Hand-over after the visit to the customer, a specialist maker of search equipment that sells through dealers to police and rescue teams.

They want a small tracked reconnaissance robot that an operator throws into a room or over a wall and then drives by radio while watching and listening. They expect to sell 200 a year.

What they need:

- **Carrying.** It goes into a pouch of 280 x 280 x 130 mm with the antenna off. Ready to run, it weighs 2.5 kg at most; above that their users throw badly.
- **Throwing.** It survives a 3 m fall onto concrete, however it lands. If it ends up on its back, it gets upright by itself.
- **Driving.** At least 1.3 m/s on the flat, and up a 30 degree ramp.
- **Seeing.** The picture must show the face of a person standing 4 m away. It must work in full darkness, with visible light or with light that people in the room can't see.
- **Endurance.** One hour on a charge at 30 W, the mean draw of their usual mission.
- **Weather.** IP67. Rain, mud, sand and salt water are all normal.
- **Existing kit.** It charges from their 14.4 V, 1.5 A lithium charger, which has a three-pin M8 plug. It talks to their 2.4 GHz hand controller. Dealers stock antennas with an SMA thread.
- **Repair.** Dealers have ordinary hand tools and no clean bench. They must be able to change everything that wears on the ground without opening the sealed part. If they do open it, they need a way to prove that it is tight again.

**Money.** Factory cost should stay under 3,500 euros. Tooling has to pay for itself within the first year's 200, so they won't put much money into tools before the first sale.

The designer's answer:

**What the fall asks for**

The fall decides most of this robot. I first add up a likely mass: hull 0.69 kg, motors 0.4, battery 0.2, wheels and tracks 0.75, flippers with their shaft 0.29, the rest 0.48. That is 2.8 kg, or 27.5 N, already over the limit, so I size everything for it. From 3 m it brings 27.5 x 3 = 82 J.

Solid tyres that give 5 mm would stop it at 3000 / 5 = 600 times gravity on average, too much for a camera and lithium cells. So the wheels themselves have to be the springs. A 101 mm wheel of hard TPU (64 Shore D) with twelve 2.2 mm spokes should fold by about 21 mm at 2 kN. Four of them take 4 x 1/2 x 2000 x 0.021 = 84 J. The peak is 8000 / 27.5, about 290 times gravity. The hull hangs 28 mm above the floor, which leaves 7 mm.

**Keeping that force out of the shafts**

A landing is never even, so I allow 4 kN on one wheel. It acts 26 mm outside the hull. On a plain 10 mm axle that is 104 N m, or 1,060 MPa, and a small ball bearing would dent as well. Instead each wheel runs on a fixed hollow stub of hard-anodised 7075, 18 mm outside and 12 mm inside. At its root, 16.4 mm from the load, it sees 65.6 N m / 451 mm³ = 145 MPa. 7075-T6 yields near 500 MPa, but the corner there is drawn sharp: it needs a radius, and the sum its notch factor. The rear axles pass through their stubs and carry no wheel load. The flipper shaft passes through the front pair.

**Tracks without a tensioner**

A tensioner is one more thing to bend, so there is none. Each wheel has 15 pegs, 4 mm high, and the track has 28 holes. To climb off the pegs round half a wheel, the track would have to grow by π x 4 = 12.6 mm. Two endless aramid bands moulded into the rubber prevent that. Whether the track also stays on while the wheels fold is to be tested. The wheelbase follows from the pitch: 6.5 x 21.57 = 140.2 mm.

**Getting upright**

The hull is lower than the tracks on both sides, so it could simply drive on its back. But then the antenna is folded under it and a camera that looks up at faces looks at the floor. I prefer two flippers on one shaft through the front axle. Swung back under the robot, their tips stand on the floor 107 mm behind the shaft, beyond the centre of mass at about 70 mm. The robot then lifts its tail and goes over its nose. That takes at most 27.5 N x 0.07 m = 1.9 N m; the drive gives 3.3 N m continuously.

The blades are 2.5 mm 7075-T6, laser-cut, with a 7.3 mm step outward. Without the step only 4 mm would lie between blade and track, and gravel would wedge there. This hard sheet cracks in a tight bend, so the inner radius is 20 mm: 2.5 / 42.5 = 5.9% of stretch.

**Motors, gears and clutches**

The bay is 103 mm wide and a track motor with its gear head and encoder is 78 mm long, so two won't fit end to end. They lie across the hull, one ahead of the rear axle and one behind it. Each drives through 17 and 31 teeth. 560 rpm becomes 307, which is 1.66 m/s at the track's pitch line. Motors geared for 500 rpm would reach 1.48 m/s, but only about 1.2 on a nearly empty pack.

The ramp asks for 27.5 x sin 30° plus about a tenth of the weight for rolling, 16.5 N. Two axles at 0.53 N m give 2 x 0.53 / 0.0515 = 20.6 N.

A landing also twists the wheels, and a planetary head won't forgive that. So each gear sits between friction washers under disc springs and slips at 1.4 N m. That is 0.77 N m at a head that bears 0.9. The flippers' clutch slips at 5 N m, 2.2 N m at the head. There the pinion is pushed sideways with 2.18 / 0.0068 / cos 20° = 341 N, and the head allows 150 N, so a small bearing carries the far end of its shaft. A track's pinion stays at 120 N and needs none.

Brushed motors in one 22 mm frame size, with one pinion for all three, keep drivers and stock cheap.

**A hull without tooling**

A die-cast hull would need a die that 200 pieces have to pay for, and casting alloys are weaker. At this volume and cost aim I mill the tub from solid 7075. Lid, front panel and the smaller turned and milled pieces come from bar and plate too. Moulds are kept for wheels and tracks, which can't be cut. The two plastic carriers inside are printed.

The hull is closed by 1.5 mm O-rings in grooves 1.15 mm deep, a squeeze of 23%. Each stub has a shaft seal, with a wiper at its outer end. The lid has a small screw-plugged port, so a dealer can test for leaks after closing it, with the two membrane vents in the stern covered.

**Eyes, power and wires**

The camera sits 56 mm above the floor. A face at 1.6 m height and 4 m distance lies 21 degrees up. A level camera would spend half its picture on the floor, so its seat is tilted up by 12 degrees and the face lies 9 degrees above the middle. Two lamp boards, each with a white and an infrared emitter, light the view.

The charger fixes four cells in series. One row of 18650 cells gives 45 Wh, enough for 1.5 hours at 30 W; a second row would add 200 g. The pack lies low in the middle, between foam pads. An aluminium deck holds it down, carries the boards and leads the motor drivers' heat into the hull through four posts.

Motors, bearings, plastic bushes, seals, camera, radio, antenna and pack are bought. No cable runs outside or crosses a turning joint. A printed bridge lifts the nose wires over the flipper shaft, and each track motor's lead is tied to its can, away from the gears.

**Building and repairing it**

The front panel is built up and screwed to the tub first, then the bridge and the three motors with their mounts. The flipper clutch waits in saddles on the bridge while its shaft slides through. Each rear axle is built and its clutch set on the bench; it goes in whole, since its 26.4 mm gear passes the 27 mm bore. Battery, deck, boards and lid follow.

Wheels and track then slide onto the stubs as one set, and the flippers go on after them. A dealer takes off the flipper with its hub, a circlip, and one screw with its drive core. The seals stay in the stubs, so the hull remains shut.

**Check against the brief**

- Pouch: met. 254 x 246 x 118 mm with the flippers stowed, over the flipper studs and the slightly bowed upper run.
- Mass: missed, about 2.8 kg against 2.5. Hull, wheels and tracks, 1.44 kg together, must lose 0.3 kg plus whatever the buffers below add; thinner walls need new sums.
- 3 m fall, however it lands: missed. Flat onto the tracks, right way up, it isn't shown: 84 J against 82 is too close for an estimated spoke force, which must be measured, and the spokes changed if it falls short. The stowed flippers' tips also hang only 5 mm above the floor and strike before the wheels have folded; they must be stowed 12 degrees below level instead of 21, which lifts them to 23 mm. On its back, the antenna's folded foot is pinched before the wheels have given their 21 mm. Tail first, two wheels work and the hull lies 17.7 mm inside the cleats, which is 30 J or about 1.1 m. Nose first is also short of 3 m. A landing on the side meets a flipper stud and is unsprung, with an estimated 8 kN. Nose, tail and flipper ends need TPU buffers, to be sized and drop-tested within the pouch's length and width, and the antenna a seat low enough for its folded foot to clear those 21 mm, away from its present place, where the flipper motor leaves only 8 mm under the jack.
- Upright by itself: torque met, 3.3 against 1.9 N m; the movement is to be tested.
- Speed: met at 14.4 V, 1.66 m/s; on a nearly empty pack of 12 V it may drop to about 1.2 x 560 / 500 = 1.34 m/s, to be measured on such a pack.
- Ramp: force met, 20.6 against 16.5 N; grip to be tested.
- Face at 4 m, and darkness: to be tested with the final lens. The lamps point level, so their beams must be wide enough to light a face 21 degrees up, or be tilted.
- One hour: met, 1.5 hours with a new, warm, full pack.
- IP67: to be tested. The 420 stainless outside can pit in salt water and needs a rinse after it. As salt water is normal here, drive axles, flipper shaft and flipper hubs must change to a more resistant steel.
- Charger: its plug fits the M8 socket; the order of the pins, and how full the pack gets through the diode behind the socket, are to be tested.
- Antenna: partly met. The SMA thread fits, but the base takes only a round coupling of up to 9 mm, so thicker ones from the dealers' stock won't go in. The well must suit the thickest coupling in that stock, once it is measured, and each thickness needs a base with its own bore and O-ring: in a loose one, a blow would reach the jack.
- Controller: the radio works in its 2.4 GHz band; that the two understand each other is to be tested.
- Repair: met for tracks, wheels and flippers. Missed for the stubs with their shaft seals and bushes, since taking a stub off opens the hull. A second seal left in the hull behind each would bar the rear gears' way through the bore, so I ask the customer: may dealers change these if the leak test follows?
- Leak test: met by the port in the lid, as long as both vents are covered during the test.
- Cost: not costed. The milled hull, brushed motors and shared pinion serve it. Nor is it shown that the moulds for wheels and tracks pay for themselves within the first 200; both sums need quotes.

One more weak spot: a raised flipper blade bends at an estimated 80 N sideways at its tip. The robot must be thrown with the flippers stowed; I ask the customer whether their users can keep to that.

The model that follows doesn't have these changes yet. Lost weight, antenna seat and bases, the stubs' corners, spoke force, flipper angle, the 420 steel, the quotes, the customer's answers on stubs and flippers, and the buffers hold up its release, the buffers above all: a hard blow can set lithium cells on fire.

design.py (build123d, millimetres) builds the pieces and their assembly, and ends with product, the parts list, where each made piece names the folder of its shop programs. Its other words: bodies: what moves as one, the first standing still; joins: how the copies of a body hold; joints: a tree, each at 0 in the pose drawn; couples: gears, screws, belts and cables; rolls: how it runs on the floor; order: each copy with the way it comes from, and how far; show: about six seconds of the product at work; along: threaded on before the wire is fixed; yearly: how many are made in a year; spec: the ratings, loads, sizes and flows of such a product; drives: what moves each axis; tools: tool points with their payload; harnesses: wires and cables with their ends, holds and runs, cut to length. Part 1 of 3:

FILE: design.py
"""Throwable tracked reconnaissance robot: two peg-driven tracks, a pair of flippers, a camera and four lamps."""
import math

from build123d import *

# Chassis sizes count from the middle of the front axle: x to the robot's left, y to the rear, z up.


def stepped(*steps, start=0.0, bore=False):
    """The (radius, z) corners of a turned outline. A step is diameter, length and the chamfers at its two ends."""
    points, z, way = [], start, 1 if bore else -1
    for d, length, first, last in steps:
        r, end = d / 2, z + length
        points += [(r + way * first, z), (r, z + first)] if first else [(r, z)]
        points += [(r, end - last), (r + way * last, end)] if last else [(r, end)]
        z = end
    return points


def polar(radius, count, first=0):
    return [(radius * math.cos(a), radius * math.sin(a)) for a in (math.radians(first + 360 * k / count) for k in range(count))]


SIDES = (1, -1)  # left, right
THREAD = {2: 0.4, 2.5: 0.45, 3: 0.5, 4: 0.7, 5: 0.8, 6: 1.0}  # ISO coarse pitches
CLEAR = {2: 2.4, 2.5: 2.9, 3: 3.4, 4: 4.5}  # ISO 273 clearance holes
SINK = {2: 4.5, 2.5: 5.6, 3: 6.72}  # countersinks for ISO 10642 heads
PLAY = 0.03  # a running fit of metal in metal; it comes off the shaft
CORD, CORD_ROOM, CORD_GROOVE = 1.5, 1.15, 1.9  # O-rings, and the depth and width of their grooves
DOWEL_D, DOWEL_L, DOWEL_SLIP = 3, 8, 3.02  # ISO 2338 m6: pressed into one piece, and a slip fit in the other

# Wheels and tracks
RIM_R, RIM_W, RING_R, HUB_R, HUB_OUT, CUP_R = 50.5, 27, 39, 23, 22, 20.4
WEB, SPOKES, CELL_R, DRAFT = 2.2, 12, 2.5, 0.75
PEGS, PEG_D, PEG_TIP, PEG_H, PEG_ANGLE = 15, 6.5, 5, 4, -9
CUP_FLOOR, NAVE_R, NAVE_CELL_R = 10, 15, 1.5  # under the cup the spokes run on to a sleeve round the metal hub
TRACK_X, TRACK_W, BELT_T, LINKS, HOLE_D, BOW = 85, 43, 2.5, 28, 9, 6
CLEAT_H, CLEAT_END_H, CLEAT_TOP, CLEAT_BAR, CLEAT_SWEEP = 4, 1.2, 3.2, 20, 14
BAND_W, BAND_T = 16, 0.4  # an endless aramid band on the pitch line, on each side of the holes
BANDS = (-TRACK_W / 2, TRACK_W / 2 - BAND_W)
PITCH_R = RIM_R + 1
PITCH = 2 * math.pi * PITCH_R / PEGS
WHEELBASE = (LINKS - PEGS) / 2 * PITCH
AXLE_Z = RIM_R + BELT_T + CLEAT_H

# Gear motors and spur stages
MOTOR_D, CAN_D, MOTOR_Z, MOTOR_SHAFT, MOTOR_FLAT, MOTOR_PILOT, MOTOR_BOLTS = 22, 21.8, -13, 6, 5.5, 10, polar(8, 3, 90)
MODULE, PINION_TEETH, DRIVE_TEETH, FLIP_TEETH, BACKLASH, TOOTH_EDGE = 0.8, 17, 31, 39, 0.05, 0.4
PINION_W, PINION_OUT = 8, 4  # its width, and how far it stands from the gear head's face
DRIVE_FACE, DRIVE_HEAD, DRIVE_CAN, DRIVE_ENCODER = 38, 26, 44, 8
FLIP_FACE, FLIP_HEAD, FLIP_CAN = 25.5, 36, 34
DRIVE_OFFSET, FLIP_Y = (math.sqrt((MODULE * (PINION_TEETH + teeth) / 2) ** 2 - MOTOR_Z**2) for teeth in (DRIVE_TEETH, FLIP_TEETH))
MOTOR_Y = {s: WHEELBASE - s * DRIVE_OFFSET for s in SIDES}
MOTOR_FACES = [*[(s, DRIVE_FACE, MOTOR_Y[s]) for s in SIDES], (-1, FLIP_FACE, FLIP_Y)]  # side, how far out, y

# Each motor is screwed by its face to a dowelled mount, and a slit clamp carries its can
FOOT_LINE, FOOT_W, FOOT_T, FOOT_DROP = 14, 6, 5, 7.5  # the feet stand so far beside and under the motor's axis
FOOT_OUT = FOOT_LINE + FOOT_W / 2
MOUNT_R, MOUNT_T, MOUNT_FEET, MOUNT_DOWEL, MOUNT_SCREW = 11.2, 3, -12, -3, -8.5  # along the motor, from its face
SUPPORT_BEARING = (13, 5)  # bearing 686 on the end of the flipper motor's shaft
SUPPORT_R, SUPPORT_AT, SUPPORT_T, SUPPORT_FEET, SUPPORT_SCREW = 7.8, PINION_OUT + PINION_W + 0.4, 6, 25, 21.8
SUPPORT_IN = stepped((SUPPORT_BEARING[0] - 0.01, SUPPORT_BEARING[1], 0.3, 0), (11.5, SUPPORT_T - SUPPORT_BEARING[1], 0, 0), start=SUPPORT_AT, bore=True)
CLAMP_L, CLAMP_EAR, CLAMP_BACK, CLAMP_BACK_W, CLAMP_CORNER, CLAMP_SLIT = 7, 6, 13.2, 21.6, 4, 1
CLAMPS = [*[(-s * 12, MOTOR_Y[s]) for s in SIDES], (18.5, FLIP_Y)]

# Chassis
HALF_W, NOSE, TOP, SEAM, BOTTOM, CHIN, CORNER_R, PANEL_EDGE = 59, -33, 17.4, -17.5, -29, 6.5, 1, 1.5
TAIL, WALL, FLOOR, BAY_X, BAY_R = 179.5, 2.5, -27, 51.5, 5.5
CELL_FLOOR = BOTTOM + 3.5  # the belly is thicker under the cells, against stones
PANEL_T, PANEL_RING = 12.9, (114.5, 31.2, 4)  # the middle line of the O-ring's groove in the panel's back
BULKHEAD = NOSE + PANEL_T
BAY_FRONT, BAY_REAR = BULKHEAD + WALL, TAIL - HALF_W + BAY_X
STERN, NICHE_W = BAY_REAR + WALL, 24  # the rear wall, and the gap in the rim that guards the button
RAIL_Z, RIM_Z = MOTOR_Z - FOOT_DROP, 9.2  # floor ribs and the rim that takes the lid screws
TROUGH = FOOT_LINE - FOOT_W / 2
CELL_BAY = (FLIP_Y + FOOT_OUT, MOTOR_Y[1] - FOOT_OUT)
FLOOR_BAYS = [(BAY_FRONT, FLIP_Y - FOOT_OUT), *[(y - TROUGH, y + TROUGH) for _, y in CLAMPS]]
CHIN_SCREWS = [(s * x, NOSE + 2) for x in (23.5, 55.5) for s in SIDES]
NOTCH_W, NOTCH_Z = 4.4, -19.3
PANEL_SCREWS = [(s * 19.5, -3.5) for s in SIDES]  # a straight driver reaches them through the vents' holes in the stern
PANEL_DOWELS, MULLION_W = [(s * 44, 12) for s in SIDES], 8
BUTTON_Z, BUTTON_HOLE, BUTTON_GLAND, VENT_THREAD = 7.5, 12.2, (12 + 2 * CORD_GROOVE, CORD_ROOM), (6, 0.75)  # in the rear wall
LID_T, LID_SKIN, LID_INSET, LID_EDGE, LID_BOSS, BOSS_D, SCREW_LINE = 2.5, 1.5, 0.1, 0.4, 7, 7, 4.2
LID_RING, LID_PILOT = 1.05, (1.2, 1.5)  # the O-ring's line outside the bay; width and height of the rib that enters the bay
LID_TOP = TOP + LID_T
RIM_SCREWS = [*[(s * (BAY_X + SCREW_LINE), -16.5 + 45 * k) for s in SIDES for k in range(5)], *[(s * 21.5, BAY_REAR + SCREW_LINE) for s in SIDES]]
BROW_SCREWS = [(s * 26, NOSE + 4.5) for s in SIDES]  # into the front panel
LID_SCREWS = RIM_SCREWS + BROW_SCREWS

# All four wheels run on hollow stubs, so a landing passes through no shaft and no ball bearing. A fall of 3 m onto the tracks
# folds the spokes by 21 mm at 2 kN a wheel; each stub is sized for 4 kN
FLANGE_D, FLANGE_T, SPIGOT_D, SPIGOT_L, SEAT_EDGE, BOLTS = 40, 3.5, 27, 6.4, 0.8, polar(17, 4, 45)
SPIGOT_GROOVE = (SPIGOT_D - 2 * CORD_ROOM, -4.1, CORD_GROOVE)
SHAFT_D, HEX_AF, HEX_D = 10, 8, 9
BEARING_D, BEARING_W, SEAL_D, SEAL_W, SEAL_GAP = 22, 6, 19, 7, 0.5  # bearing 6900, seal DIN 3760 10 x 19 x 7
BEARING_X = HALF_W - SPIGOT_L
FRONT_SEAL_X, REAR_SEAL_X = BEARING_X, BEARING_X + BEARING_W + SEAL_GAP
STUB_D, STUB_BORE, STUB_END, BUSH_PLAY, SHAFT_BUSH_L, WHEEL_BUSH_L = 18, 12, 101, 0.08, 12, 20
WIPER_D, WIPER_W, WIPER_SEAT = {SHAFT_D: 14, STUB_D: 24}, 3, 3.2  # a wiper at every open end keeps grit out of the bushes, and grease in
THRUST_X, THRUST_T, END_FLOAT = 68.6, 1, 0.1
NAVE_X, NAVE_L, NAVE_D, NAVE_LAND = THRUST_X + THRUST_T + END_FLOAT, WHEEL_BUSH_L + 2 * WIPER_SEAT, 27, 5
NAVE_END = NAVE_X + NAVE_L
NAVE_OUT = stepped((NAVE_D, NAVE_LAND, 0.3, 0), (NAVE_D - 3, NAVE_L - 2 * NAVE_LAND, 0, 0), (NAVE_D, NAVE_LAND, 0, 0.3), start=NAVE_X - TRACK_X)
NAVE_IN = stepped((WIPER_D[STUB_D], WIPER_SEAT, 0.3, 0), (STUB_D + 2, WHEEL_BUSH_L, 0.4, 0.4), (WIPER_D[STUB_D], WIPER_SEAT, 0, 0.3), start=NAVE_X - TRACK_X, bore=True)
STUB_ROOT = [(SPIGOT_D - PLAY, SPIGOT_L, 0.5, 0), (FLANGE_D, FLANGE_T, 0.3, 0.3), (NAVE_D, THRUST_X - HALF_W - FLANGE_T, 0, 0.3)]
STUB_TIP = (WIPER_D[SHAFT_D], WIPER_SEAT, 0, 0.3)
STUB_GROOVE = (17, NAVE_END + END_FLOAT + 2 * THRUST_T - HALF_W, 1.3)  # for DIN 471 18 x 1.2
STUB_OUT = stepped(*STUB_ROOT, (STUB_D - BUSH_PLAY, STUB_END - THRUST_X, 0, 0.5), start=-SPIGOT_L)
STUB_IN = stepped((SEAL_D, SEAL_W, 0.5, 0), (STUB_BORE, STUB_END - WIPER_SEAT - FRONT_SEAL_X - SEAL_W, 0.4, 0.4), STUB_TIP, start=-SPIGOT_L, bore=True)
HOUSING_END = NAVE_END - 0.3
HOUSING_OUT = stepped(*STUB_ROOT, (STUB_D - BUSH_PLAY, HOUSING_END - THRUST_X, 0, 0.4), start=-SPIGOT_L)
HOUSING_IN = stepped((BEARING_D, BEARING_W, 0.5, 0), (SEAL_D, SEAL_GAP + SEAL_W, 0.3, 0), (STUB_BORE, HOUSING_END - WIPER_SEAT - REAR_SEAL_X - SEAL_W, 0.4, 0.4), STUB_TIP,
                     start=-SPIGOT_L, bore=True)

# Slip clutch of a track: the gear lies between two greased bronze washers. Three disc springs press with 750 N,
# and the nut is set on the bench until it slips at 1.4 N m, which is 0.77 N m at the gear head
GEAR_X, GEAR_W, GEAR_RECESS, LINING_T = DRIVE_FACE + PINION_OUT, PINION_W, (18, 5.5), 1
JOURNAL_D, JOURNAL_FLATS, SLIP_D, SLIP_PLATE_T = 8, 6.4, 16, 1.5
SLIP_SPRINGS, SLIP_SPRING_T, SLIP_FITTED, SLIP_NUT_T = 3, 0.9, 1.06, 4  # DIN 2093 A 16: 1.25 high when free
SLIP_PLATE_X = GEAR_X + GEAR_RECESS[1] - LINING_T - SLIP_PLATE_T
SLIP_NUT_X = SLIP_PLATE_X - SLIP_SPRINGS * SLIP_FITTED - SLIP_NUT_T

# The drive axle carries torque only. Four dogs of its core stand between the wheel's spokes
CORE_X, CORE_D, CORE_DISC, CORE_L, DOGS, DOG_L, DOG_EDGE = NAVE_END + END_FLOAT, 39, 2.5, 7.8, 4, 5.2, 0.5
CORE_OUT = stepped((CORE_D, CORE_DISC, 0, 0.3), (15, CORE_L - CORE_DISC, 0, 0.3))
AXLE_X, AXLE_END, AXLE_COLLAR_X = SLIP_NUT_X - 1, CORE_X + CORE_L - 0.2, GEAR_X + GEAR_W + LINING_T
AXLE_THREAD_END, AXLE_FLATS_END = SLIP_PLATE_X - 1, SLIP_PLATE_X + SLIP_PLATE_T + 0.6
SEAT_D = SHAFT_D + 0.01  # m5 under the inner ring; the seal runs on a smaller diameter, which the ring passes freely
AXLE_OUT = stepped((JOURNAL_D - PLAY, AXLE_COLLAR_X - AXLE_X, 0.6, 0), (SLIP_D, BEARING_X - 0.3 - AXLE_COLLAR_X, 0.2, 0.2), (12.5, 0.3, 0, 0), (SEAT_D, BEARING_W, 0, 0),
                   (SHAFT_D - PLAY, CORE_X - BEARING_X - BEARING_W, 0, 0.25), (HEX_D, AXLE_END - CORE_X, 0, 0.5), start=AXLE_X)

# Flippers
FLIP_ANGLE, BLADE_L, BLADE_T, ROOT_R, TIP_R, TAPER_AT = -21, 128, 2.5, 13.5, 10, 50
CRANK_AT, CRANK_ANGLE, CRANK_R, CRANK_K = (14.5, 44.5), 14, 8 * BLADE_T, 0.5  # bends wide enough for 7075-T6, clear of hub and slots
CRANK_ARC = math.radians(CRANK_ANGLE) * (CRANK_R + CRANK_K * BLADE_T)
TRUSS = [[(51, 10.5), (58, 10.5), (51, 1)], [(61.5, 10.5), (50.5, -5), (52, -9.5), (56.5, -9.5)], [(63.5, 9), (59, -9.5), (66.5, -9.5)],
         [(65.5, 10), (69, -9.5), (75, -9), (77, -5.5)], [(68.5, 10), (79, -4), (82, 2)], [(75, 9.5), (84, 4), (91, 8.8)],
         [(94.5, 8.2), (84.5, 1.5), (81, -8.8), (86.5, -8.8)], [(96.5, 7), (89.5, -8.6), (97.5, -8.2)],
         [(98.5, 8), (100, -8), (108, -7.8)], [(101.5, 7.6), (110.5, -7.5), (116, -6.5), (116, -2)], [(107, 7.6), (121, -2), (124, 2), (120, 7)]]
HUB_X, HUB_NECK, HUB_NECK_D, HUB_FLANGE = STUB_END + THRUST_T + 2 * END_FLOAT, 5.8, 15, 2.5
HUB_COLLAR, BLADE_AF = 1.2, 11  # a thrust collar, and the hexagon that drives the blade
HUB_OUTLINE = stepped((17, HUB_COLLAR, 0.2, 0), (HUB_NECK_D, HUB_NECK - HUB_COLLAR, 0, 0), (21, HUB_FLANGE, 0.5, 0.3), (12.5, BLADE_T - 0.2, 0, 0.3))
HUB_SCREW_AT, HUB_SCREW_TURN = 4, 60  # its set screw takes up the play on the shaft's hexagon
BLADE_X = HUB_X + HUB_NECK + HUB_FLANGE
SHAFT_HEX = 10.2
SHAFT_HALF = stepped((SHAFT_D - PLAY, HUB_X, 0, 0.2), (HEX_D, SHAFT_HEX, 0, 0.5), (3.9, 1.6, 0, 0), (5, 9, 0.5, 0.6))

# Slip clutch of the flippers, built like a track's. Two disc springs press with 1720 N, and it is set to slip at 5 N m,
# which is the gear head's rated 2.2 N m. Its sizes count outward from the hub's friction face
CLUTCH_X, CLUTCH_COLLAR, CLUTCH_DISC, CLUTCH_D, SLEEVE_D, SLEEVE_FLATS = 31.5, 8, 2.5, 24, 14, 12.4
CLUTCH_GEAR_W, CLUTCH_RECESS, CLUTCH_PLATE_T = 7, (25, 2.5), 2
CLUTCH_GEAR_AT = LINING_T - CLUTCH_RECESS[1]
CLUTCH_PLATE_AT = CLUTCH_GEAR_AT + CLUTCH_GEAR_W + LINING_T
SPRINGS, SPRING_D, SPRING_T, SPRING_FITTED = 2, 28, 1.5, 1.87  # DIN 2093 A 28: 2.15 high when free
NUT_AT, NUT_T, NUT_AF = CLUTCH_PLATE_AT + CLUTCH_PLATE_T + SPRINGS * SPRING_FITTED, 4.5, 19
SLEEVE_L, SLEEVE_THREAD_AT, SLEEVE_FLATS_AT = NUT_AT + NUT_T + 1, NUT_AT - 2, CLUTCH_PLATE_AT - 0.6
COLLAR_D, COLLAR_X, COLLAR_L, MAGNET = 18, 35, 7, (18, 12, 4)  # the angle sensor's magnet sits on a collar of its own
CLUTCH_OUT = stepped((COLLAR_D, CLUTCH_COLLAR, 0.3, 0), (CLUTCH_D, CLUTCH_DISC, 0.3, 0.2), (SLEEVE_D - PLAY, SLEEVE_L, 0, 0.6), start=-CLUTCH_COLLAR - CLUTCH_DISC)
CLUTCH_IN = stepped((SHAFT_D, CLUTCH_OUT[-1][1] - CLUTCH_OUT[0][1], 0.4, 0.4), start=CLUTCH_OUT[0][1], bore=True)
NUT_OUT, NUT_IN = stepped((22, NUT_T, 0.3, 0.3)), stepped((SLEEVE_D, NUT_T, 0, 0), bore=True)
COLLAR_OUT = stepped((COLLAR_D, COLLAR_L, 0.3, 0.3), (MAGNET[1] - 0.06, MAGNET[2], 0, 0.3))
COLLAR_IN = stepped((SHAFT_D, COLLAR_L + MAGNET[2], 0.3, 0.3), bore=True)
GRUB_AT, GRUB_TURNS, DIMPLE_R = CLUTCH_DISC + CLUTCH_COLLAR / 2, (0, 60), 3.5  # cone points in dimples place and clock hub and collar
DIMPLES = [*[(GRUB_AT - CLUTCH_X, turn) for turn in GRUB_TURNS], (COLLAR_X + COLLAR_L / 2, 0)]

# Front panel
FIELD_W, CAMERA_TILT = 33, 12
CAMERA = Plane((0, -27.5, -1.5), (1, 0, 0), (0, -math.cos(math.radians(CAMERA_TILT)), math.sin(math.radians(CAMERA_TILT))))
FIELD_TOP = CAMERA.origin.Y + (TOP - CAMERA.origin.Z) * math.tan(math.radians(CAMERA_TILT))  # the lid is notched back to here
BEZEL, BEZEL_R, BEZEL_T, BEZEL_DISH, APERTURE = 29, 6, 2.5, (22, 7.5, 0.6), 16
BEZEL_SCREWS = [(a * 10.5, b * 10.5) for a in SIDES for b in SIDES]
GLASS_D, GLASS_T, BARREL_D, CAMERA_SEAT, CAMERA_POCKET = 20, 1.5, 14, 6, (31, 21)
BARREL_HOLE, GLASS_SEAT = BARREL_D + 0.2, GLASS_D + 0.4
CAMERA_SCREWS = [(s * 12.5, 0) for s in SIDES]
LAMP_X, LAMP_Z, LAMP_D, LAMP_SCREW, WINDOW_T = (29.5, 42), -2, 13.5, 8.3, 1.5
LAMP_MID = sum(LAMP_X) / 2
LAMPS = [(s * x, LAMP_Z) for s in SIDES for x in LAMP_X]
LAMP_SCREWS = [(x, z + b * LAMP_SCREW) for x, z in LAMPS for b in SIDES]
LENS_D, LAMP_SEAT, LAMP_BOARD, LAMP_BOARD_X, POCKET_R = 11.5, NOSE + 6.4, (31.5, 22), 39.5, 3.2
LAMP_POCKET = [size + 0.5 for size in LAMP_BOARD]
SENSOR_X, PIPE_D, MIC_AT, MIC_PORT = 52, 3, (19.7, 3), 1
SENSOR_ROOM, MIC_D, MIC_SEAT, MIC_WAY = (5, 1.8), 4, NOSE + 2.5, 4.5

# On the lid
ANTENNA_AT, ANTENNA_D, ANTENNA_L, ANTENNA_BEND = (39.5, 17), 8.8, 120, 7
COUPLING_D, COUPLING_L, RIBS, RIB = 9, 17.2, 5, 4.4  # the antenna's rigid end, and the flexible foot above it
MAST_D, MAST_H = 21, 6.6
# The base is a bush round the coupling, piloted in a well of the lid, so that a blow passes by the jack
WELL_D, WELL_DEPTH, WELL_FLOOR, MAST_SPIGOT, MAST_GROOVE = 11.5, 4.5, 1.5, 2.5, (10.6, 1.6, 1.4)
MAST_SCREWS, MAST_SINK, MAST_BOSS = polar(7.6, 3, 90), (4.2, 2.2), 20
MAST_OUT = stepped((WELL_D - PLAY, MAST_SPIGOT, 0.3, 0), (MAST_D, MAST_H, 0, 0.4), start=-MAST_SPIGOT)
MAST_IN = stepped((COUPLING_D + 0.1, MAST_SPIGOT + MAST_H, 0, 0.3), start=-MAST_SPIGOT, bore=True)
SMA_D, SMA_HOLE, SMA_L, SMA_AF = 6.35, 6.5, 9.3, 9.5  # SMA jack, 1/4-36 UNS
SMA_GRIP = SMA_L + MAST_SPIGOT - WELL_DEPTH - WELL_FLOOR
JACK_POCKET = (13, SMA_AF + 0.1, 2)  # takes the jack's hexagon across its flats, so that it can't turn
TEST_PORT = (11.5, -12)  # a screw on a sealing washer shuts the hole for the leak test
PORT_AT, PORT_H, PORT_THREAD, SOCKET_HOLE = (0, 54), 6, 20, 10.2  # M20 x 1 round an M8 charge socket
PORT_OUT = stepped((41, PORT_H, 0, 0.3))
CAP_NECK, CAP_NECK_L, PORT_RING = 18.7, 2, 24  # the cap's O-ring is stretched into its neck and seals in the collar's bore
PORT_IN = stepped((PORT_THREAD, PORT_H - CAP_NECK_L, 0, 0), (CAP_NECK + 2 * CORD_ROOM, CAP_NECK_L, 0, 0.4), bore=True)
PORT_SCREWS = polar(16.3, 3, 60)
CAP_D, CAP_EDGE, CAP_H, CAP_CROWN = 42, 3, 5.5, 24
CAP_OUT = [*stepped((PORT_THREAD, 3.6, 0.6, 0), (CAP_NECK, CAP_NECK_L, 0, 0), start=-3.6 - CAP_NECK_L), (CAP_D / 2, 0), (CAP_D / 2, CAP_EDGE), (CAP_CROWN / 2, CAP_H)]
CAP_ROOM, CAP_SLOT = (15, 6), (20, 3, 2.5)  # over the socket, and a slot for a coin in the crown
RADIO_AT, RADIO, RADIO_CAN = (36, 60), (26, 52, 1.5), (24, 36, 4.7)
RADIO_PLUG, RADIO_COAX = (-3, RADIO[1] / 2, -3.7), (6, -12, -2.7)  # the mouths of its JST GH 8 and U.FL sockets
RADIO_SCREWS = [(a * 7, a * 22.5) for a in SIDES]

# Battery, deck and boards
CELL_D, PACK_L, PACK_W, PAD_T, PAD_GAP, END_PAD, END_GAP = 18.6, 69, 80, 2, 1.45, (70, 15, 1), 0.7  # the pack with its strips and sleeve
PACK_Y, PACK_Z = sum(CELL_BAY) / 2, CELL_FLOOR + PAD_GAP
CRADLE_ROOM, CRADLE_WALL = (PACK_W + 0.8, PACK_L + 2 * END_GAP), 1.5
CRADLE_TABS, TAB_L = [(a * 13, b * (CRADLE_ROOM[1] + CRADLE_WALL) / 2) for a in SIDES for b in SIDES], 14
DECK_Z, DECK_SIZE, DECK_T, DECK_SKIN, STANDOFF_D, STANDOFF_H, BOARD_T = PACK_Z + CELL_D + PAD_GAP, (102.4, 78.4), 2.7, 1.2, 5.5, 3.5, 1.6
DECK_SCREWS, POST_R = [(a * 47.3, b * 16) for a in SIDES for b in SIDES], 4.3  # the posts are part of the tub's walls
LEAD_AT, LEAD_WINDOW = (2 - PACK_W / 2, -28), (12, 10, 3)  # where the pack's leads rise through the deck
DECK_POCKETS = [(-21, -32, 39, -22), (-21, -10, 39, 9), (-48, -10, -32, 9), (-48, 23, -32, 36)]  # between its ribs, from corner to corner
PIN_POCKETS = [(-29.6, 10.2, -25, 14.8), (-29.6, 21.2, -25, 25.8), (-20, 12.8, -14.6, 23.2), (-22.5, 28.5, 33.5, 33.5), (40.5, 19.4, 45.5, 26)]  # under the plugs' pins
DECK_R, PIN_POCKET_R, TAB_SLOT = 3, 1.6, 2
BOARD_X, BOARD_Z = 9, DECK_Z + STANDOFF_H
MAIN_BOARD, MAIN_Y, DRIVE_BOARD, DRIVE_Y = (78, 30), -16.5, (78, 35), 18  # from the middle of the deck
MAIN_HOLES, DRIVE_HOLES = ([(a * (w / 2 - 3.5), b * (h / 2 - 3.5)) for a in SIDES for b in SIDES] for w, h in (MAIN_BOARD, DRIVE_BOARD))
STANDOFFS = [(BOARD_X + x, mid + y) for mid, holes in ((MAIN_Y, MAIN_HOLES), (DRIVE_Y, DRIVE_HOLES)) for x, y in holes]
DRIVER_PAD, DRIVER_PAD_AT = (43, 12, 1), (BOARD_X + 9, DRIVE_Y + 4)
SENSOR_BOARD, SENSOR_AT, SENSOR_HOLES = (26, 19), (37, -4.5, -13.1), [(-9.5, 6), (9.5, -6)]
BRIDGE_X, BRIDGE_TOP, BRIDGE_T = 8, 10.5, 2.5
BRIDGE_SCREWS = [(x, FLIP_Y - FOOT_LINE) for x in (-4, 38)]
SADDLES = [(GRUB_AT - CLUTCH_X, COLLAR_D), (SPRING_FITTED - NUT_AT - CLUTCH_X, SPRING_D)]  # the clutch lies in these until the shaft comes


# ---------------------------------------------------------------- sketches and cutters that pieces share

def half_section(outside, inside=None):
    """What is revolved about z: between a turned outline and a bore, or the axis."""
    inside = inside or [(0, outside[0][1]), (0, outside[-1][1])]
    with BuildSketch(Plane.XZ) as section:
        Polygon(*outside, *inside[::-1], align=None)
    return section.sketch


def ring_section(outside, bore, height, start=0.0):
    return half_section(stepped((outside, height, 0, 0), start=start), stepped((bore, height, 0, 0), start=start))


def tapped(d, depth):
    """A blind tapped hole down from z = 0, with the core hole that runs on under the thread."""
    core, end = (d - THREAD[d]) / 2, depth + 1.6 * THREAD[d]
    with BuildPart() as hole:
        revolve(half_section([(core, -end), (core, -depth), (d / 2, -depth), (d / 2, 0)]), Axis.Z)
    return hole.part


def dowel_hole(depth):
    """A blind reamed hole down from z = 0, with the drilled hole that runs on under it."""
    with BuildPart() as hole:
        revolve(half_section(stepped((DOWEL_D - 0.2, 0.6, 0, 0), (DOWEL_D, depth, 0, 0), start=-depth - 0.6)), Axis.Z)
    return hole.part


def radial(radius, z, turn=0.0):
    """A place beside the z axis whose own z points away from it: along y, or turned from there."""
    return Rot(0, 0, turn) * Location((0, radius, z), (-90, 0, 0))


def band(outline, width):
    """The strip that lies along an outline's edge."""
    with BuildSketch() as strip:
        offset(outline, width / 2, mode=Mode.ADD)
        offset(outline, -width / 2, mode=Mode.SUBTRACT)
    return strip.sketch


def double_d(d, flats):
    with BuildSketch() as outline:
        Circle(d / 2)
        Rectangle(2 * d, flats, mode=Mode.INTERSECT)
    return outline.sketch


def beside_flats(d, flats):
    """What is milled off a shaft for two flats."""
    with BuildSketch() as outline:
        Circle(d / 2 + 1)
        Rectangle(2 * d, flats - PLAY, mode=Mode.SUBTRACT)
    return outline.sketch


def beside_hexagon(flats):
    """What is milled off a shaft for a hexagon."""
    with BuildSketch() as outline:
        Circle(flats)
        RegularPolygon((flats - PLAY) / 2, 6, major_radius=False, mode=Mode.SUBTRACT)
    return outline.sketch


def gear_outline(teeth):
    """20 degree involute teeth; the first points along x."""
    pitch, pressure = MODULE * teeth / 2, math.radians(20)
    base, root, tip = pitch * math.cos(pressure), pitch - 1.25 * MODULE, pitch + MODULE
    foot = max(base, root)

    def flank(k, side, r):
        roll = math.acos(min(base / r, 1))
        half = (math.pi * MODULE / 2 - BACKLASH) / (2 * pitch) + math.tan(pressure) - pressure - math.tan(roll) + roll
        angle = 2 * math.pi * k / teeth + side * half
        return r * math.cos(angle), r * math.sin(angle)

    with BuildSketch() as outline:
        with BuildLine():
            for k in range(teeth):
                for side in SIDES:
                    ThreePointArc(*[flank(k, side, r) for r in (foot, pitch, tip)])
                    if foot > root:
                        Line(flank(k, side, root), flank(k, side, foot))
                RadiusArc(flank(k, 1, tip), flank(k, -1, tip), tip)
                RadiusArc(flank(k + 1, -1, root), flank(k, 1, root), root)
        make_face()
    return outline.sketch


def motor_shaft_outline(play=0.0):
    with BuildSketch() as outline:
        Circle((MOTOR_SHAFT - play) / 2)
        with Locations((MOTOR_FLAT - play / 2, 0)):
            Rectangle(MOTOR_SHAFT, MOTOR_SHAFT, mode=Mode.SUBTRACT)
    return outline.sketch


def bay_outline(front=BAY_FRONT, rear=BAY_REAR, grow=0.0):
    with BuildSketch() as outline:
        with Locations((0, (front + rear) / 2)):
            RectangleRounded(2 * (BAY_X + grow), rear - front + 2 * grow, BAY_R + grow)
    return outline.sketch


def round_posts(front=BAY_FRONT, rear=BAY_REAR):
    """A bay with the deck's four posts left standing in its walls"""
    with BuildSketch() as outline:
        add(bay_outline(front, rear))
        with Locations(*[(x, PACK_Y + y) for x, y in DECK_SCREWS]):
            Circle(POST_R, mode=Mode.SUBTRACT)
        fillet([v for v in outline.vertices() if abs(v.X) > BAY_X - 0.01 and abs(v.Y - PACK_Y) < DECK_SCREWS[0][1] + POST_R], BAY_R)
    return outline.sketch


def plan_outline(inset=0.0):
    """The chassis seen from above."""
    with BuildSketch() as outline:
        with Locations((0, (NOSE + TAIL) / 2)):
            RectangleRounded(2 * (HALF_W - inset), TAIL - NOSE, CORNER_R)
    return outline.sketch


def bulkhead_windows():
    """The openings behind the camera and the lamps, in x and z; the panel's screws go through the bars between them"""
    bar, reach, top = PANEL_SCREWS[0][0], 46, 9
    with BuildSketch() as outline:
        with Locations((0, top)):
            RectangleRounded(2 * bar - MULLION_W, 23.5, POCKET_R, align=(Align.CENTER, Align.MAX))
        with Locations(*[(s * (bar + MULLION_W / 2 + reach) / 2, top) for s in SIDES]):
            RectangleRounded(reach - bar - MULLION_W / 2, 18.5, POCKET_R, align=(Align.CENTER, Align.MAX))
    return outline.sketch


def flank_recess():
    """What is milled off each side between rim and axle pads, in y and z"""
    with BuildSketch() as outline:
        with Locations((BAY_FRONT + 1, RIM_Z)):
            Rectangle(TAIL - BAY_FRONT + 8, RIM_Z - BOTTOM + 8, align=(Align.MIN, Align.MAX))
        with Locations((0, 0), (WHEELBASE, 0)):
            Circle(FLANGE_D / 2, mode=Mode.SUBTRACT)
        corners = [v for v in outline.vertices() if BOTTOM < v.Y and v.X < TAIL and abs(v.Y) > 1]
        fillet(corners, BAY_R)
    return outline.sketch


def stern_recess():
    """What is milled off the rear under the rim, in x and z"""
    with BuildSketch() as outline:
        with Locations((0, RIM_Z)):
            Rectangle(2 * HALF_W + 12, RIM_Z - BOTTOM + 6, align=(Align.CENTER, Align.MAX))
            Rectangle(NICHE_W, TOP - RIM_Z + 6, align=(Align.CENTER, Align.MIN))
    return outline.sketch


def lid_outline():
    with BuildSketch() as outline:
        add(plan_outline(LID_INSET))
        with Locations((0, FIELD_TOP)):  # the notch over the camera has round corners
            RectangleRounded(FIELD_W, PANEL_T, 1.6, align=(Align.CENTER, Align.MAX), mode=Mode.SUBTRACT)
    return outline.sketch


def lid_pilot():
    with BuildSketch() as outline:
        add(bay_outline(grow=-LID_INSET))
        add(bay_outline(grow=-LID_INSET - LID_PILOT[0]), mode=Mode.SUBTRACT)
    return outline.sketch


def lid_bosses():
    """Under the screws of port and radio, and under the antenna"""
    with BuildSketch() as outline:
        with Locations(*LID_BOSSES[3], *LID_BOSSES[2.5]):
            Circle(BOSS_D / 2)
        with Locations(ANTENNA_AT):
            Circle(MAST_BOSS / 2)
    return outline.sketch


def lid_pads():
    """What joins the test port and the antenna's boss to the pilot rib"""
    with BuildSketch() as outline:
        with Locations(TEST_PORT):
            Circle(BOSS_D / 2)
            Rectangle(BOSS_D, TEST_PORT[1] - BAY_FRONT - 1, align=(Align.CENTER, Align.MAX))
        with Locations(ANTENNA_AT):
            Rectangle(BAY_X - ANTENNA_AT[0] - 1, MAST_BOSS, align=(Align.MIN, Align.CENTER))
    return outline.sketch


def panel_ring_line():
    """What the panel's O-ring runs round, in x and z"""
    with BuildSketch() as outline:
        with Locations((0, (TOP + SEAM) / 2)):
            RectangleRounded(*PANEL_RING)
    return outline.sketch


def lamp_outline(grow=0.0):
    """Two lamp circles that run into each other."""
    with BuildSketch() as outline:
        with Locations(*[(x - LAMP_MID, 0) for x in LAMP_X]):
            Circle(LAMP_D / 2 + grow)
        fillet([v for v in outline.vertices() if abs(v.X) < 0.1], 3 - grow)
    return outline.sketch


# ---------------------------------------------------------------- chassis

FOOT_SCREWS = [*[(s * (x + MOUNT_SCREW), y + b * FOOT_LINE) for s, x, y in MOTOR_FACES for b in SIDES], *[(-FLIP_FACE - SUPPORT_SCREW, FLIP_Y + b * FOOT_LINE) for b in SIDES]]
FOOT_DOWELS = [(s * (x + MOUNT_DOWEL), y + b * FOOT_LINE) for s, x, y in MOTOR_FACES for b in SIDES]
CLAMP_SCREWS = [(x, y + b * FOOT_LINE) for x, y in CLAMPS for b in SIDES]
RAIL_SCREWS = FOOT_SCREWS + CLAMP_SCREWS + BRIDGE_SCREWS
LID_BOSSES = {3: [(PORT_AT[0] + x, PORT_AT[1] + y) for x, y in PORT_SCREWS], 2.5: [(RADIO_AT[0] + x, RADIO_AT[1] + y) for x, y in RADIO_SCREWS]}
TAP_DEPTH = {"lid": 6.2, "rail": 5.8, "post": 6, "flange": 5.3, "panel": 8.6, "chin": 5, "bezel": 3.1, "camera": 3.7, "port": 4.8, "radio": 4.3, "mast": 4.2, "axle": 7.7, "motor": 4}


def make_chassis_tub():
    with BuildPart() as tub:
        extrude(Plane.XY.offset(BOTTOM) * plan_outline(), TOP - BOTTOM)
        with BuildSketch(Plane.YZ):  # the step for the front panel, and the sloping chin
            Polygon((NOSE, SEAM), (BULKHEAD, SEAM), (BULKHEAD, TOP), (NOSE, TOP), align=None)
            Polygon((NOSE, BOTTOM), (NOSE + CHIN, BOTTOM), (NOSE, BOTTOM + CHIN), align=None)
        extrude(amount=HALF_W, both=True, mode=Mode.SUBTRACT)
        extrude(Plane.XY.offset(TOP) * bay_outline(), DECK_Z - TOP, mode=Mode.SUBTRACT)
        extrude(Plane.XY.offset(RAIL_Z) * round_posts(), DECK_Z - RAIL_Z, (0, 0, 1), mode=Mode.SUBTRACT)
        extrude(Plane.XY.offset(CELL_FLOOR) * round_posts(*CELL_BAY), RAIL_Z - CELL_FLOOR, (0, 0, 1), mode=Mode.SUBTRACT)
        for bay in FLOOR_BAYS:
            extrude(Plane.XY.offset(RAIL_Z) * bay_outline(*bay), FLOOR - RAIL_Z, mode=Mode.SUBTRACT)
        extrude(Plane.XZ.offset(-BULKHEAD) * bulkhead_windows(), WALL, (0, 1, 0), mode=Mode.SUBTRACT)
        with BuildSketch(Plane.XZ.offset(-BULKHEAD)):
            for places, d in ((PANEL_SCREWS, CLEAR[4]), (PANEL_DOWELS, DOWEL_SLIP), ([MIC_AT], MIC_WAY)):
                with Locations(*places):
                    Circle(d / 2)
        extrude(amount=-WALL, mode=Mode.SUBTRACT)
        extrude(Plane.XZ.offset(-TAIL) * stern_recess(), TAIL - STERN, (0, -1, 0), mode=Mode.SUBTRACT)
        with Locations(Location((0, STERN, BUTTON_Z), (-90, 0, 0))):
            CounterBoreHole(BUTTON_HOLE / 2, BUTTON_GLAND[0] / 2, BUTTON_GLAND[1], WALL)
        with BuildSketch(Plane.XZ.offset(-STERN)):
            with Locations(*PANEL_SCREWS):
                Circle(VENT_THREAD[0] / 2)
        extrude(amount=WALL, mode=Mode.SUBTRACT)
        with BuildSketch(Plane.XY.offset(NOTCH_Z)):
            with Locations(*[(x, y - 2) for x, y in CHIN_SCREWS]):
                SlotCenterToCenter(4, NOTCH_W, rotation=90)
        extrude(amount=BOTTOM - NOTCH_Z, mode=Mode.SUBTRACT)
        with Locations(*[(x, y, SEAM) for x, y in CHIN_SCREWS]):
            Hole(CLEAR[2] / 2, SEAM - NOTCH_Z)
        seat = revolve(half_section(stepped((SPIGOT_D, HALF_W - BAY_X + 0.5, 0, SEAT_EDGE), start=BAY_X - HALF_W - 0.5, bore=True)), Axis.Z, mode=Mode.PRIVATE)
        for s in SIDES:
            extrude(Plane.YZ.offset(s * HALF_W) * flank_recess(), HALF_W - BAY_X - WALL, (-s, 0, 0), mode=Mode.SUBTRACT)
            with Locations(*[Plane((s * HALF_W, y, 0), (0, s, 0), (s, 0, 0)) for y in (0, WHEELBASE)]):
                add(seat, mode=Mode.SUBTRACT)
                with Locations(*BOLTS):
                    add(tapped(3, TAP_DEPTH["flange"]), mode=Mode.SUBTRACT)
        with Locations(*[(x, y, TOP) for x, y in RIM_SCREWS]):
            add(tapped(2.5, TAP_DEPTH["lid"]), mode=Mode.SUBTRACT)
        with Locations(*[(x, PACK_Y + y, DECK_Z) for x, y in DECK_SCREWS]):
            add(tapped(2.5, TAP_DEPTH["post"]), mode=Mode.SUBTRACT)
        with Locations(*[(x, y, RAIL_Z) for x, y in FOOT_DOWELS]):
            add(dowel_hole(DOWEL_L / 2), mode=Mode.SUBTRACT)
        with Locations(*[(x, y, RAIL_Z) for x, y in RAIL_SCREWS]):
            add(tapped(3, TAP_DEPTH["rail"]), mode=Mode.SUBTRACT)
    return tub.part


def make_lid():
    with BuildPart() as lid:
        extrude(Plane.XY.offset(TOP) * lid_outline(), LID_T, (0, 0, 1))
        chamfer(lid.edges().group_by(Axis.Z)[-1], LID_EDGE)
        extrude(Plane.XY.offset(TOP) * lid_pilot(), LID_PILOT[1], (0, 0, -1))
        chamfer(lid.faces().sort_by(Axis.Z)[0].outer_wire().edges(), LID_EDGE)
        extrude(Plane.XY.offset(TOP) * bay_outline(grow=-LID_INSET - LID_PILOT[0]), LID_T - LID_SKIN, mode=Mode.SUBTRACT)
        extrude(Plane.XY.offset(TOP) * band(bay_outline(grow=LID_RING), CORD_GROOVE), CORD_ROOM, (0, 0, 1), mode=Mode.SUBTRACT)
        extrude(Plane.XY.offset(LID_TOP) * lid_bosses(), LID_BOSS, (0, 0, -1))
        extrude(Plane.XY.offset(LID_TOP) * lid_pads(), LID_T + LID_PILOT[1], (0, 0, -1))
        with Locations((0, 0, LID_TOP)):
            with Locations(TEST_PORT):
                Hole(2.5 / 2)
            with Locations(*LID_SCREWS):
                CounterSinkHole(CLEAR[2.5] / 2, SINK[2.5] / 2, counter_sink_angle=90)
            with Locations(*LID_BOSSES[3]):
                add(tapped(3, TAP_DEPTH["port"]), mode=Mode.SUBTRACT)
            with Locations(PORT_AT):
                Hole(SOCKET_HOLE / 2)
            with Locations(ANTENNA_AT):
                CounterBoreHole(SMA_HOLE / 2, WELL_D / 2, WELL_DEPTH)
                with Locations(*MAST_SCREWS):
                    add(tapped(2, TAP_DEPTH["mast"]), mode=Mode.SUBTRACT)
        with BuildSketch(Plane((*ANTENNA_AT, LID_TOP - WELL_DEPTH - WELL_FLOOR))):
            RectangleRounded(*JACK_POCKET)
        extrude(amount=-LID_BOSS, mode=Mode.SUBTRACT)
        with Locations(*[Location((x, y, LID_TOP - LID_BOSS), (180, 0, 0)) for x, y in LID_BOSSES[2.5]]):
            add(tapped(2.5, TAP_DEPTH["radio"]), mode=Mode.SUBTRACT)
    return lid.part


FACE, BACK = Plane.XZ.offset(-NOSE), Plane.XZ.offset(-BULKHEAD)  # both look forward; their x and y are x and z
FLIP = Rot(0, 180, 0)


def make_front_panel():
    with BuildPart() as panel:
        with Locations((0, NOSE, SEAM)):
            Box(2 * HALF_W, PANEL_T, TOP - SEAM, align=(Align.CENTER, Align.MIN, Align.MIN))
        chamfer(panel.edges().filter_by(Axis.Z).group_by(Axis.Y)[0], PANEL_EDGE)
        extrude(BACK * band(panel_ring_line(), CORD_GROOVE), CORD_ROOM, (0, -1, 0), mode=Mode.SUBTRACT)
        with BuildSketch(CAMERA):  # the sloping camera field
            Rectangle(FIELD_W, 50)
        extrude(amount=PANEL_T, mode=Mode.SUBTRACT)
        with BuildSketch(CAMERA.offset(-CAMERA_SEAT)):
            RectangleRounded(*CAMERA_POCKET, POCKET_R)
        extrude(amount=-PANEL_T, mode=Mode.SUBTRACT)
        with Locations(CAMERA):
            CounterBoreHole(BARREL_HOLE / 2, GLASS_SEAT / 2, GLASS_T + CORD_ROOM, PANEL_T)
            with Locations(*BEZEL_SCREWS):
                add(tapped(2, TAP_DEPTH["bezel"]), mode=Mode.SUBTRACT)
            with Locations(*[Pos(x, y, -CAMERA_SEAT) * FLIP for x, y in CAMERA_SCREWS]):
                add(tapped(2, TAP_DEPTH["camera"]), mode=Mode.SUBTRACT)
        with BuildSketch(FACE):
            with Locations(*[(s * LAMP_MID, LAMP_Z) for s in SIDES]):
                add(lamp_outline())
        extrude(amount=-WINDOW_T, mode=Mode.SUBTRACT)
        with BuildSketch(BACK):
            with Locations(*[(s * LAMP_BOARD_X, LAMP_Z) for s in SIDES]):
                RectangleRounded(*LAMP_POCKET, POCKET_R)
        extrude(amount=BULKHEAD - LAMP_SEAT, mode=Mode.SUBTRACT)
        with BuildSketch(FACE):
            for places, d in ((LAMPS, LENS_D), (LAMP_SCREWS, 2), ([(-SENSOR_X, LAMP_Z)], PIPE_D), ([MIC_AT], MIC_PORT)):
                with Locations(*places):
                    Circle(d / 2)
        extrude(amount=-PANEL_T, mode=Mode.SUBTRACT)
        with BuildSketch(Plane.XZ.offset(-LAMP_SEAT)):
            with Locations(*[(s * SENSOR_X, LAMP_Z) for s in SIDES]):
                Circle(SENSOR_ROOM[0] / 2)
        extrude(amount=SENSOR_ROOM[1], mode=Mode.SUBTRACT)
        with BuildSketch(BACK):
            with Locations(MIC_AT):
                Circle(MIC_D / 2 + 0.05)
        extrude(amount=BULKHEAD - MIC_SEAT, mode=Mode.SUBTRACT)
        with Locations(*[BACK.location * Pos(x, z) * FLIP for x, z in PANEL_SCREWS]):
            add(tapped(4, TAP_DEPTH["panel"]), mode=Mode.SUBTRACT)
        with Locations(*[BACK.location * Pos(x, z) * FLIP for x, z in PANEL_DOWELS]):
            add(dowel_hole(DOWEL_L - WALL), mode=Mode.SUBTRACT)
        with Locations(*[Pos(x, y, SEAM) * FLIP for x, y in CHIN_SCREWS]):
            add(tapped(2, TAP_DEPTH["chin"]), mode=Mode.SUBTRACT)
        with Locations(*[(x, y, TOP) for x, y in BROW_SCREWS]):
            add(tapped(2.5, TAP_DEPTH["lid"]), mode=Mode.SUBTRACT)
    return panel.part


def make_camera_bezel():
    with BuildPart() as bezel:
        with BuildSketch():
            RectangleRounded(BEZEL, BEZEL, BEZEL_R)
        extrude(amount=BEZEL_T)
        chamfer(bezel.edges().group_by(Axis.Z)[-1], 0.5)
        width, corner, depth = BEZEL_DISH
        with BuildSketch(Plane.XY.offset(BEZEL_T)):
            RectangleRounded(width, width, corner)
        extrude(amount=-depth, mode=Mode.SUBTRACT)
        with Locations((0, 0, BEZEL_T - depth)):
            CounterSinkHole(APERTURE / 2, APERTURE / 2 + 1, counter_sink_angle=90)
        with Locations(*[(x, y, BEZEL_T) for x, y in BEZEL_SCREWS]):
            CounterSinkHole(CLEAR[2] / 2, SINK[2] / 2, counter_sink_angle=90)
    return bezel.part


def make_lamp_window():
    with BuildPart() as window:
        extrude(lamp_outline(-0.1), WINDOW_T)
    return window.part


def make_antenna_base():
    d, start, width = MAST_GROOVE
    with BuildPart() as base:
        revolve(half_section(MAST_OUT, MAST_IN), Axis.Z)
        revolve(ring_section(d, COUPLING_D, width, start), Axis.Z, mode=Mode.SUBTRACT)
        with Locations(*[(x, y, MAST_H) for x, y in MAST_SCREWS]):
            CounterBoreHole(CLEAR[2] / 2, MAST_SINK[0] / 2, MAST_SINK[1])
    return base.part


def make_port_collar():
    with BuildPart() as collar:
        revolve(half_section(PORT_OUT, PORT_IN), Axis.Z)
        revolve(ring_section(PORT_RING + CORD + CORD_GROOVE, PORT_RING + CORD - CORD_GROOVE, CORD_ROOM), Axis.Z, mode=Mode.SUBTRACT)
        with Locations(*[(x, y, PORT_H) for x, y in PORT_SCREWS]):
            CounterSinkHole(CLEAR[3] / 2, SINK[3] / 2, counter_sink_angle=90)
    return collar.part


def make_port_cap():
    with BuildPart() as cap:
        revolve(half_section(CAP_OUT), Axis.Z)
        with BuildSketch(Plane.XY.offset(CAP_OUT[0][1])):
            Circle(CAP_ROOM[0] / 2)
        extrude(amount=CAP_ROOM[1], mode=Mode.SUBTRACT)
        with BuildSketch(Plane.XY.offset(CAP_H)):
            SlotOverall(*CAP_SLOT[:2])
        extrude(amount=-CAP_SLOT[2], mode=Mode.SUBTRACT)
    return cap.part


# ---------------------------------------------------------------- wheels and tracks

def wheel_cell(inner, outer, corner, z):
    """One opening between two spokes. It widens away from the parting plane, z = 0."""
    grow, half = abs(z) * math.tan(math.radians(DRAFT)), math.pi / SPOKES
    apex = (WEB / 2 - grow) / math.sin(half)
    with BuildSketch(Plane.XY.offset(z)) as cell:
        Polygon((apex, 0), (apex + 60, -60 * math.tan(half)), (apex + 60, 60 * math.tan(half)), align=None, rotation=180 / SPOKES)
        Circle(outer + grow, mode=Mode.INTERSECT)
        Circle(inner - grow, mode=Mode.SUBTRACT)
        fillet(cell.vertices(), corner + grow)
    return cell.sketch

def make_wheel():
    """TPU of 64 Shore D, moulded over its primed hub. The spokes are the suspension: they fold in a landing and spring back."""
    edge, slope = RIM_W / 2, math.tan(math.radians(DRAFT))
    with BuildPart() as peg:
        revolve(half_section([(PEG_D / 2, RIM_R - 1), (PEG_D / 2, RIM_R + 0.5), (PEG_TIP / 2, RIM_R + PEG_H)]), Axis.Z)
        fillet(peg.edges().sort_by(Axis.Z)[-1], 1.8)
    with BuildPart() as wheel:
        outside = [(RIM_R - edge * slope, -edge), (RIM_R, 0), (RIM_R - edge * slope, edge), (RING_R - 1, edge), (HUB_R - 0.5, HUB_OUT)]
        inside = [(0, -edge), (0, CUP_FLOOR), (CUP_R, CUP_FLOOR), (CUP_R + (HUB_OUT - CUP_FLOOR) * slope, HUB_OUT)]
        revolve(half_section(outside, inside).rotate(Axis.Z, 60), Axis.Z)
        revolve(half_section(NAVE_OUT), Axis.Z, mode=Mode.SUBTRACT)
        for *size, top in ((NAVE_R, CUP_R - 0.3, NAVE_CELL_R, CUP_FLOOR), (HUB_R, RING_R - WEB, CELL_R, HUB_OUT), (RING_R, RIM_R - WEB, CELL_R, HUB_OUT)):
            cell = loft([wheel_cell(*size, z) for z in (-edge - 1, 0, top + 1)], ruled=True, mode=Mode.PRIVATE)
            with PolarLocations(0, SPOKES):
                add(cell, mode=Mode.SUBTRACT)
        with PolarLocations(0, PEGS):
            add(peg.part, rotation=(0, 90, 0))
    return wheel.part


def make_wheel_hub():
    with BuildPart() as hub:
        revolve(half_section(NAVE_OUT, NAVE_IN), Axis.Z)
    return hub.part


BOW_R = WHEELBASE / 2 / math.sin(math.radians(BOW))  # the upper run springs up in a flat arc
BOW_CENTRE = (WHEELBASE / 2, -BOW_R * math.cos(math.radians(BOW)))
TRACK_ARCS = [((0, 0), PITCH_R, -90, 90 - BOW), (BOW_CENTRE, BOW_R + PITCH_R, 90 - BOW, 90 + BOW), ((WHEELBASE, 0), PITCH_R, 90 + BOW, 270)]
TRACK_SPANS = [r * math.radians(b - a) for _, r, a, b in TRACK_ARCS]
TRACK_L = sum(TRACK_SPANS) + WHEELBASE


def on_track(run, across=0.0):
    """A plane on the track's running face, so far along the cord from under the front wheel: x along the track, y outward."""
    run, lift = run % TRACK_L, RIM_R + BELT_T - PITCH_R
    for ((x, y), r, first, _), span in zip(TRACK_ARCS, TRACK_SPANS):
        if run <= span:
            a = math.radians(first) + run / r
            return Plane((x - (r + lift) * math.cos(a), y + (r + lift) * math.sin(a), across), (math.sin(a), math.cos(a), 0), (0, 0, 1))
        run -= span
    return Plane((WHEELBASE - run, -PITCH_R - lift, across), (-1, 0, 0), (0, 0, 1))


def track_outline(depth):
    """The closed line that lies so deep under the running face."""
    marks = [sum(TRACK_SPANS[:k]) for k in range(4)]
    spot = lambda run: on_track(run).from_local_coords((0, -depth))
    with BuildSketch() as outline:
        with BuildLine():
            for a, b in zip(marks, marks[1:]):
                ThreePointArc(spot(a), spot((a + b) / 2), spot(b))
            Line(spot(marks[-1]), spot(0))
        make_face()
    return outline.sketch


def cleat_section(run, across, height, top):
    foot = top / 2 + 0.15 * (height + 1)
    with BuildSketch(on_track(run, across)) as section:
        Polygon((-foot, -1), (foot, -1), (top / 2, height), (-top / 2, height), align=None)
    return section.sketch


def make_track_cord():
    depth = RIM_R + BELT_T - PITCH_R
    with BuildPart() as cord:
        with BuildSketch():
            add(track_outline(depth - BAND_T / 2))
            add(track_outline(depth + BAND_T / 2), mode=Mode.SUBTRACT)
        extrude(amount=BAND_W, dir=(0, 0, 1))
    return cord.part


def make_track():
    """It runs without tension. To lift off the pegs it would have to grow by 12 mm, which its cords don't allow."""
    holes = [PITCH_R * math.radians(90 + PEG_ANGLE) + k * TRACK_L / LINKS for k in range(LINKS)]
    with BuildPart() as track:
        with BuildSketch():
            add(track_outline(0))
            add(track_outline(BELT_T), mode=Mode.SUBTRACT)
        extrude(amount=TRACK_W / 2, both=True)
        cleats = []
        for run in holes:  # a flat-topped chevron between each two holes
            bar = [cleat_section(run + PITCH / 2, s * CLEAT_BAR / 2, CLEAT_H, CLEAT_TOP) for s in SIDES]
            ends = [cleat_section(run + PITCH / 2 - CLEAT_SWEEP, s * TRACK_W / 2, CLEAT_END_H, CLEAT_TOP + 1) for s in SIDES]
            cleats.append(loft([ends[0], *bar, ends[1]], ruled=True, mode=Mode.PRIVATE))
        add(cleats)
        with Locations(*[on_track(run) for run in holes]):
            Cylinder(HOLE_D / 2, 3 * BELT_T, rotation=(90, 0, 0), mode=Mode.SUBTRACT)
        with Locations(*[(0, 0, z) for z in BANDS]):
            add(make_track_cord(), mode=Mode.SUBTRACT)
    return track.part


def dog_outlines():
    with BuildSketch() as outlines:
        with PolarLocations(0, DOGS):
            add(wheel_cell(NAVE_R + 0.3, CORE_D / 2 - 0.3, NAVE_CELL_R, 0))
    return outlines.sketch


def make_drive_core():
    with BuildPart() as core:
        revolve(half_section(CORE_OUT), Axis.Z)
        extrude(dog_outlines(), DOG_L, (0, 0, -1))
        chamfer(core.edges().group_by(Axis.Z)[0], DOG_EDGE)
        with BuildSketch():
            RegularPolygon(HEX_AF / 2, 6, major_radius=False)
        extrude(amount=CORE_L, mode=Mode.SUBTRACT)
    return core.part


def stub(outside, inside, *grooves):
    with BuildPart() as piece:
        revolve(half_section(outside, inside), Axis.Z)
        for d, start, width in grooves:
            revolve(ring_section(FLANGE_D, d, width, start), Axis.Z, mode=Mode.SUBTRACT)
        with Locations(*BOLTS):
            Hole(CLEAR[3] / 2)
    return piece.part


def make_bearing_housing():
    return stub(HOUSING_OUT, HOUSING_IN, SPIGOT_GROOVE)


def make_front_stub():
    return stub(STUB_OUT, STUB_IN, SPIGOT_GROOVE, STUB_GROOVE)


def make_drive_axle():
    with BuildPart() as axle:
        revolve(half_section(AXLE_OUT), Axis.Z)
        extrude(Plane.XY.offset(AXLE_X) * beside_flats(JOURNAL_D, JOURNAL_FLATS), AXLE_FLATS_END - AXLE_X, mode=Mode.SUBTRACT)
        extrude(Plane.XY.offset(CORE_X) * beside_hexagon(HEX_AF), CORE_L, mode=Mode.SUBTRACT)
        with Locations((0, 0, AXLE_END)):
            add(tapped(4, TAP_DEPTH["axle"]), mode=Mode.SUBTRACT)
    return axle.part


def gear_rim(teeth, width, grow=0.0):
    """A gear's turned outline, with a lead-in at both ends of the teeth."""
    return stepped((MODULE * (teeth + 2) + 2 * grow, width, TOOTH_EDGE + grow, TOOTH_EDGE + grow))


def gear_bore(d, width, recess):
    return stepped((*recess, 0, 0), (d, width - recess[1], 0.3, 0.3), bore=True)


def spur_gear(teeth, width, bore=None):
    with BuildPart() as gear:
        extrude(gear_outline(teeth), width, (0, 0, 1))
        revolve(half_section(gear_rim(teeth, width, 0.5), bore), Axis.Z, mode=Mode.INTERSECT)
    return gear.part


def make_drive_gear():
    return spur_gear(DRIVE_TEETH, GEAR_W, gear_bore(JOURNAL_D, GEAR_W, GEAR_RECESS))


def make_drive_pinion():
    with BuildPart() as pinion:
        add(spur_gear(PINION_TEETH, PINION_W))
        extrude(motor_shaft_outline(), PINION_W, mode=Mode.SUBTRACT)
    return pinion.part


def pressure_plate(outside, bore, flats, thickness):
    """It slides on two flats, and so keeps a slipping gear from turning the nut."""
    with BuildPart() as disc:
        with BuildSketch():
            Circle(outside / 2)
            add(double_d(bore, flats), mode=Mode.SUBTRACT)
        extrude(amount=thickness)
    return disc.part


def make_slip_plate():
    return pressure_plate(SLIP_D, JOURNAL_D, JOURNAL_FLATS, SLIP_PLATE_T)


def feet_outline():
    """The two feet of a mount, seen along the motor."""
    with BuildSketch() as outline:
        with Locations(*[(s * FOOT_LINE, -FOOT_DROP) for s in SIDES]):
            Rectangle(FOOT_W, FOOT_T, align=(Align.CENTER, Align.MIN))
    return outline.sketch


def foot_holes(z):
    return [Pos(s * FOOT_LINE, 0) * radial(FOOT_T - FOOT_DROP, z) for s in SIDES]


def mount_outline():
    apex = MOUNT_R * math.sqrt(2)
    with BuildSketch() as outline:
        Polygon((-FOOT_OUT, -FOOT_DROP), (FOOT_OUT, -FOOT_DROP), (FOOT_OUT, apex - FOOT_OUT), (0, apex), (-FOOT_OUT, apex - FOOT_OUT), align=None)
        fillet(outline.vertices().sort_by(Axis.Y)[-1], MOUNT_R)
    return outline.sketch


def make_motor_mount():
    with BuildPart() as mount:
        extrude(mount_outline(), MOUNT_T)
        extrude(feet_outline(), MOUNT_FEET)
        revolve(half_section(stepped((MOTOR_PILOT, MOUNT_T, 0.3, 0), bore=True)), Axis.Z, mode=Mode.SUBTRACT)
        with Locations(*[(x, y, MOUNT_T) for x, y in MOTOR_BOLTS]):
            CounterSinkHole(CLEAR[2] / 2, SINK[2] / 2, counter_sink_angle=90)
        for z, d in ((MOUNT_SCREW, CLEAR[3]), (MOUNT_DOWEL, DOWEL_SLIP)):
            with Locations(*foot_holes(z)):
                Hole(d / 2)
    return mount.part


def support_outline():
    with BuildSketch() as outline:
        Circle(SUPPORT_R)
        with Locations((0, -FOOT_DROP)):
            Rectangle(2 * FOOT_OUT, FOOT_T, align=(Align.CENTER, Align.MAX), mode=Mode.SUBTRACT)
            Rectangle(2 * FOOT_OUT, FOOT_T, align=(Align.CENTER, Align.MIN))
        fillet([v for v in outline.vertices() if abs(v.X) < SUPPORT_R and math.isclose(v.Y, FOOT_T - FOOT_DROP)], POCKET_R)
    return outline.sketch


def make_pinion_support():
    """Carries the far end of the flipper motor's shaft, and with it most of the tooth force."""
    with BuildPart() as support:
        extrude(Plane.XY.offset(SUPPORT_AT) * support_outline(), SUPPORT_T, (0, 0, 1))
        extrude(Plane.XY.offset(SUPPORT_AT) * feet_outline(), SUPPORT_FEET - SUPPORT_AT)
        revolve(half_section(SUPPORT_IN), Axis.Z, mode=Mode.SUBTRACT)
        with Locations(*foot_holes(SUPPORT_SCREW)):
            Hole(CLEAR[3] / 2)
    return support.part


def clamp_outline():
    """A motor clamp seen along the motor."""
    with BuildSketch() as outline:
        Rectangle(CLAMP_BACK_W, 2 * CLAMP_BACK)
        chamfer(outline.vertices(), CLAMP_CORNER)
        with Locations((0, -FOOT_DROP)):
            Rectangle(2 * FOOT_OUT, FOOT_DROP + CLAMP_EAR, align=(Align.CENTER, Align.MIN))
    return outline.sketch
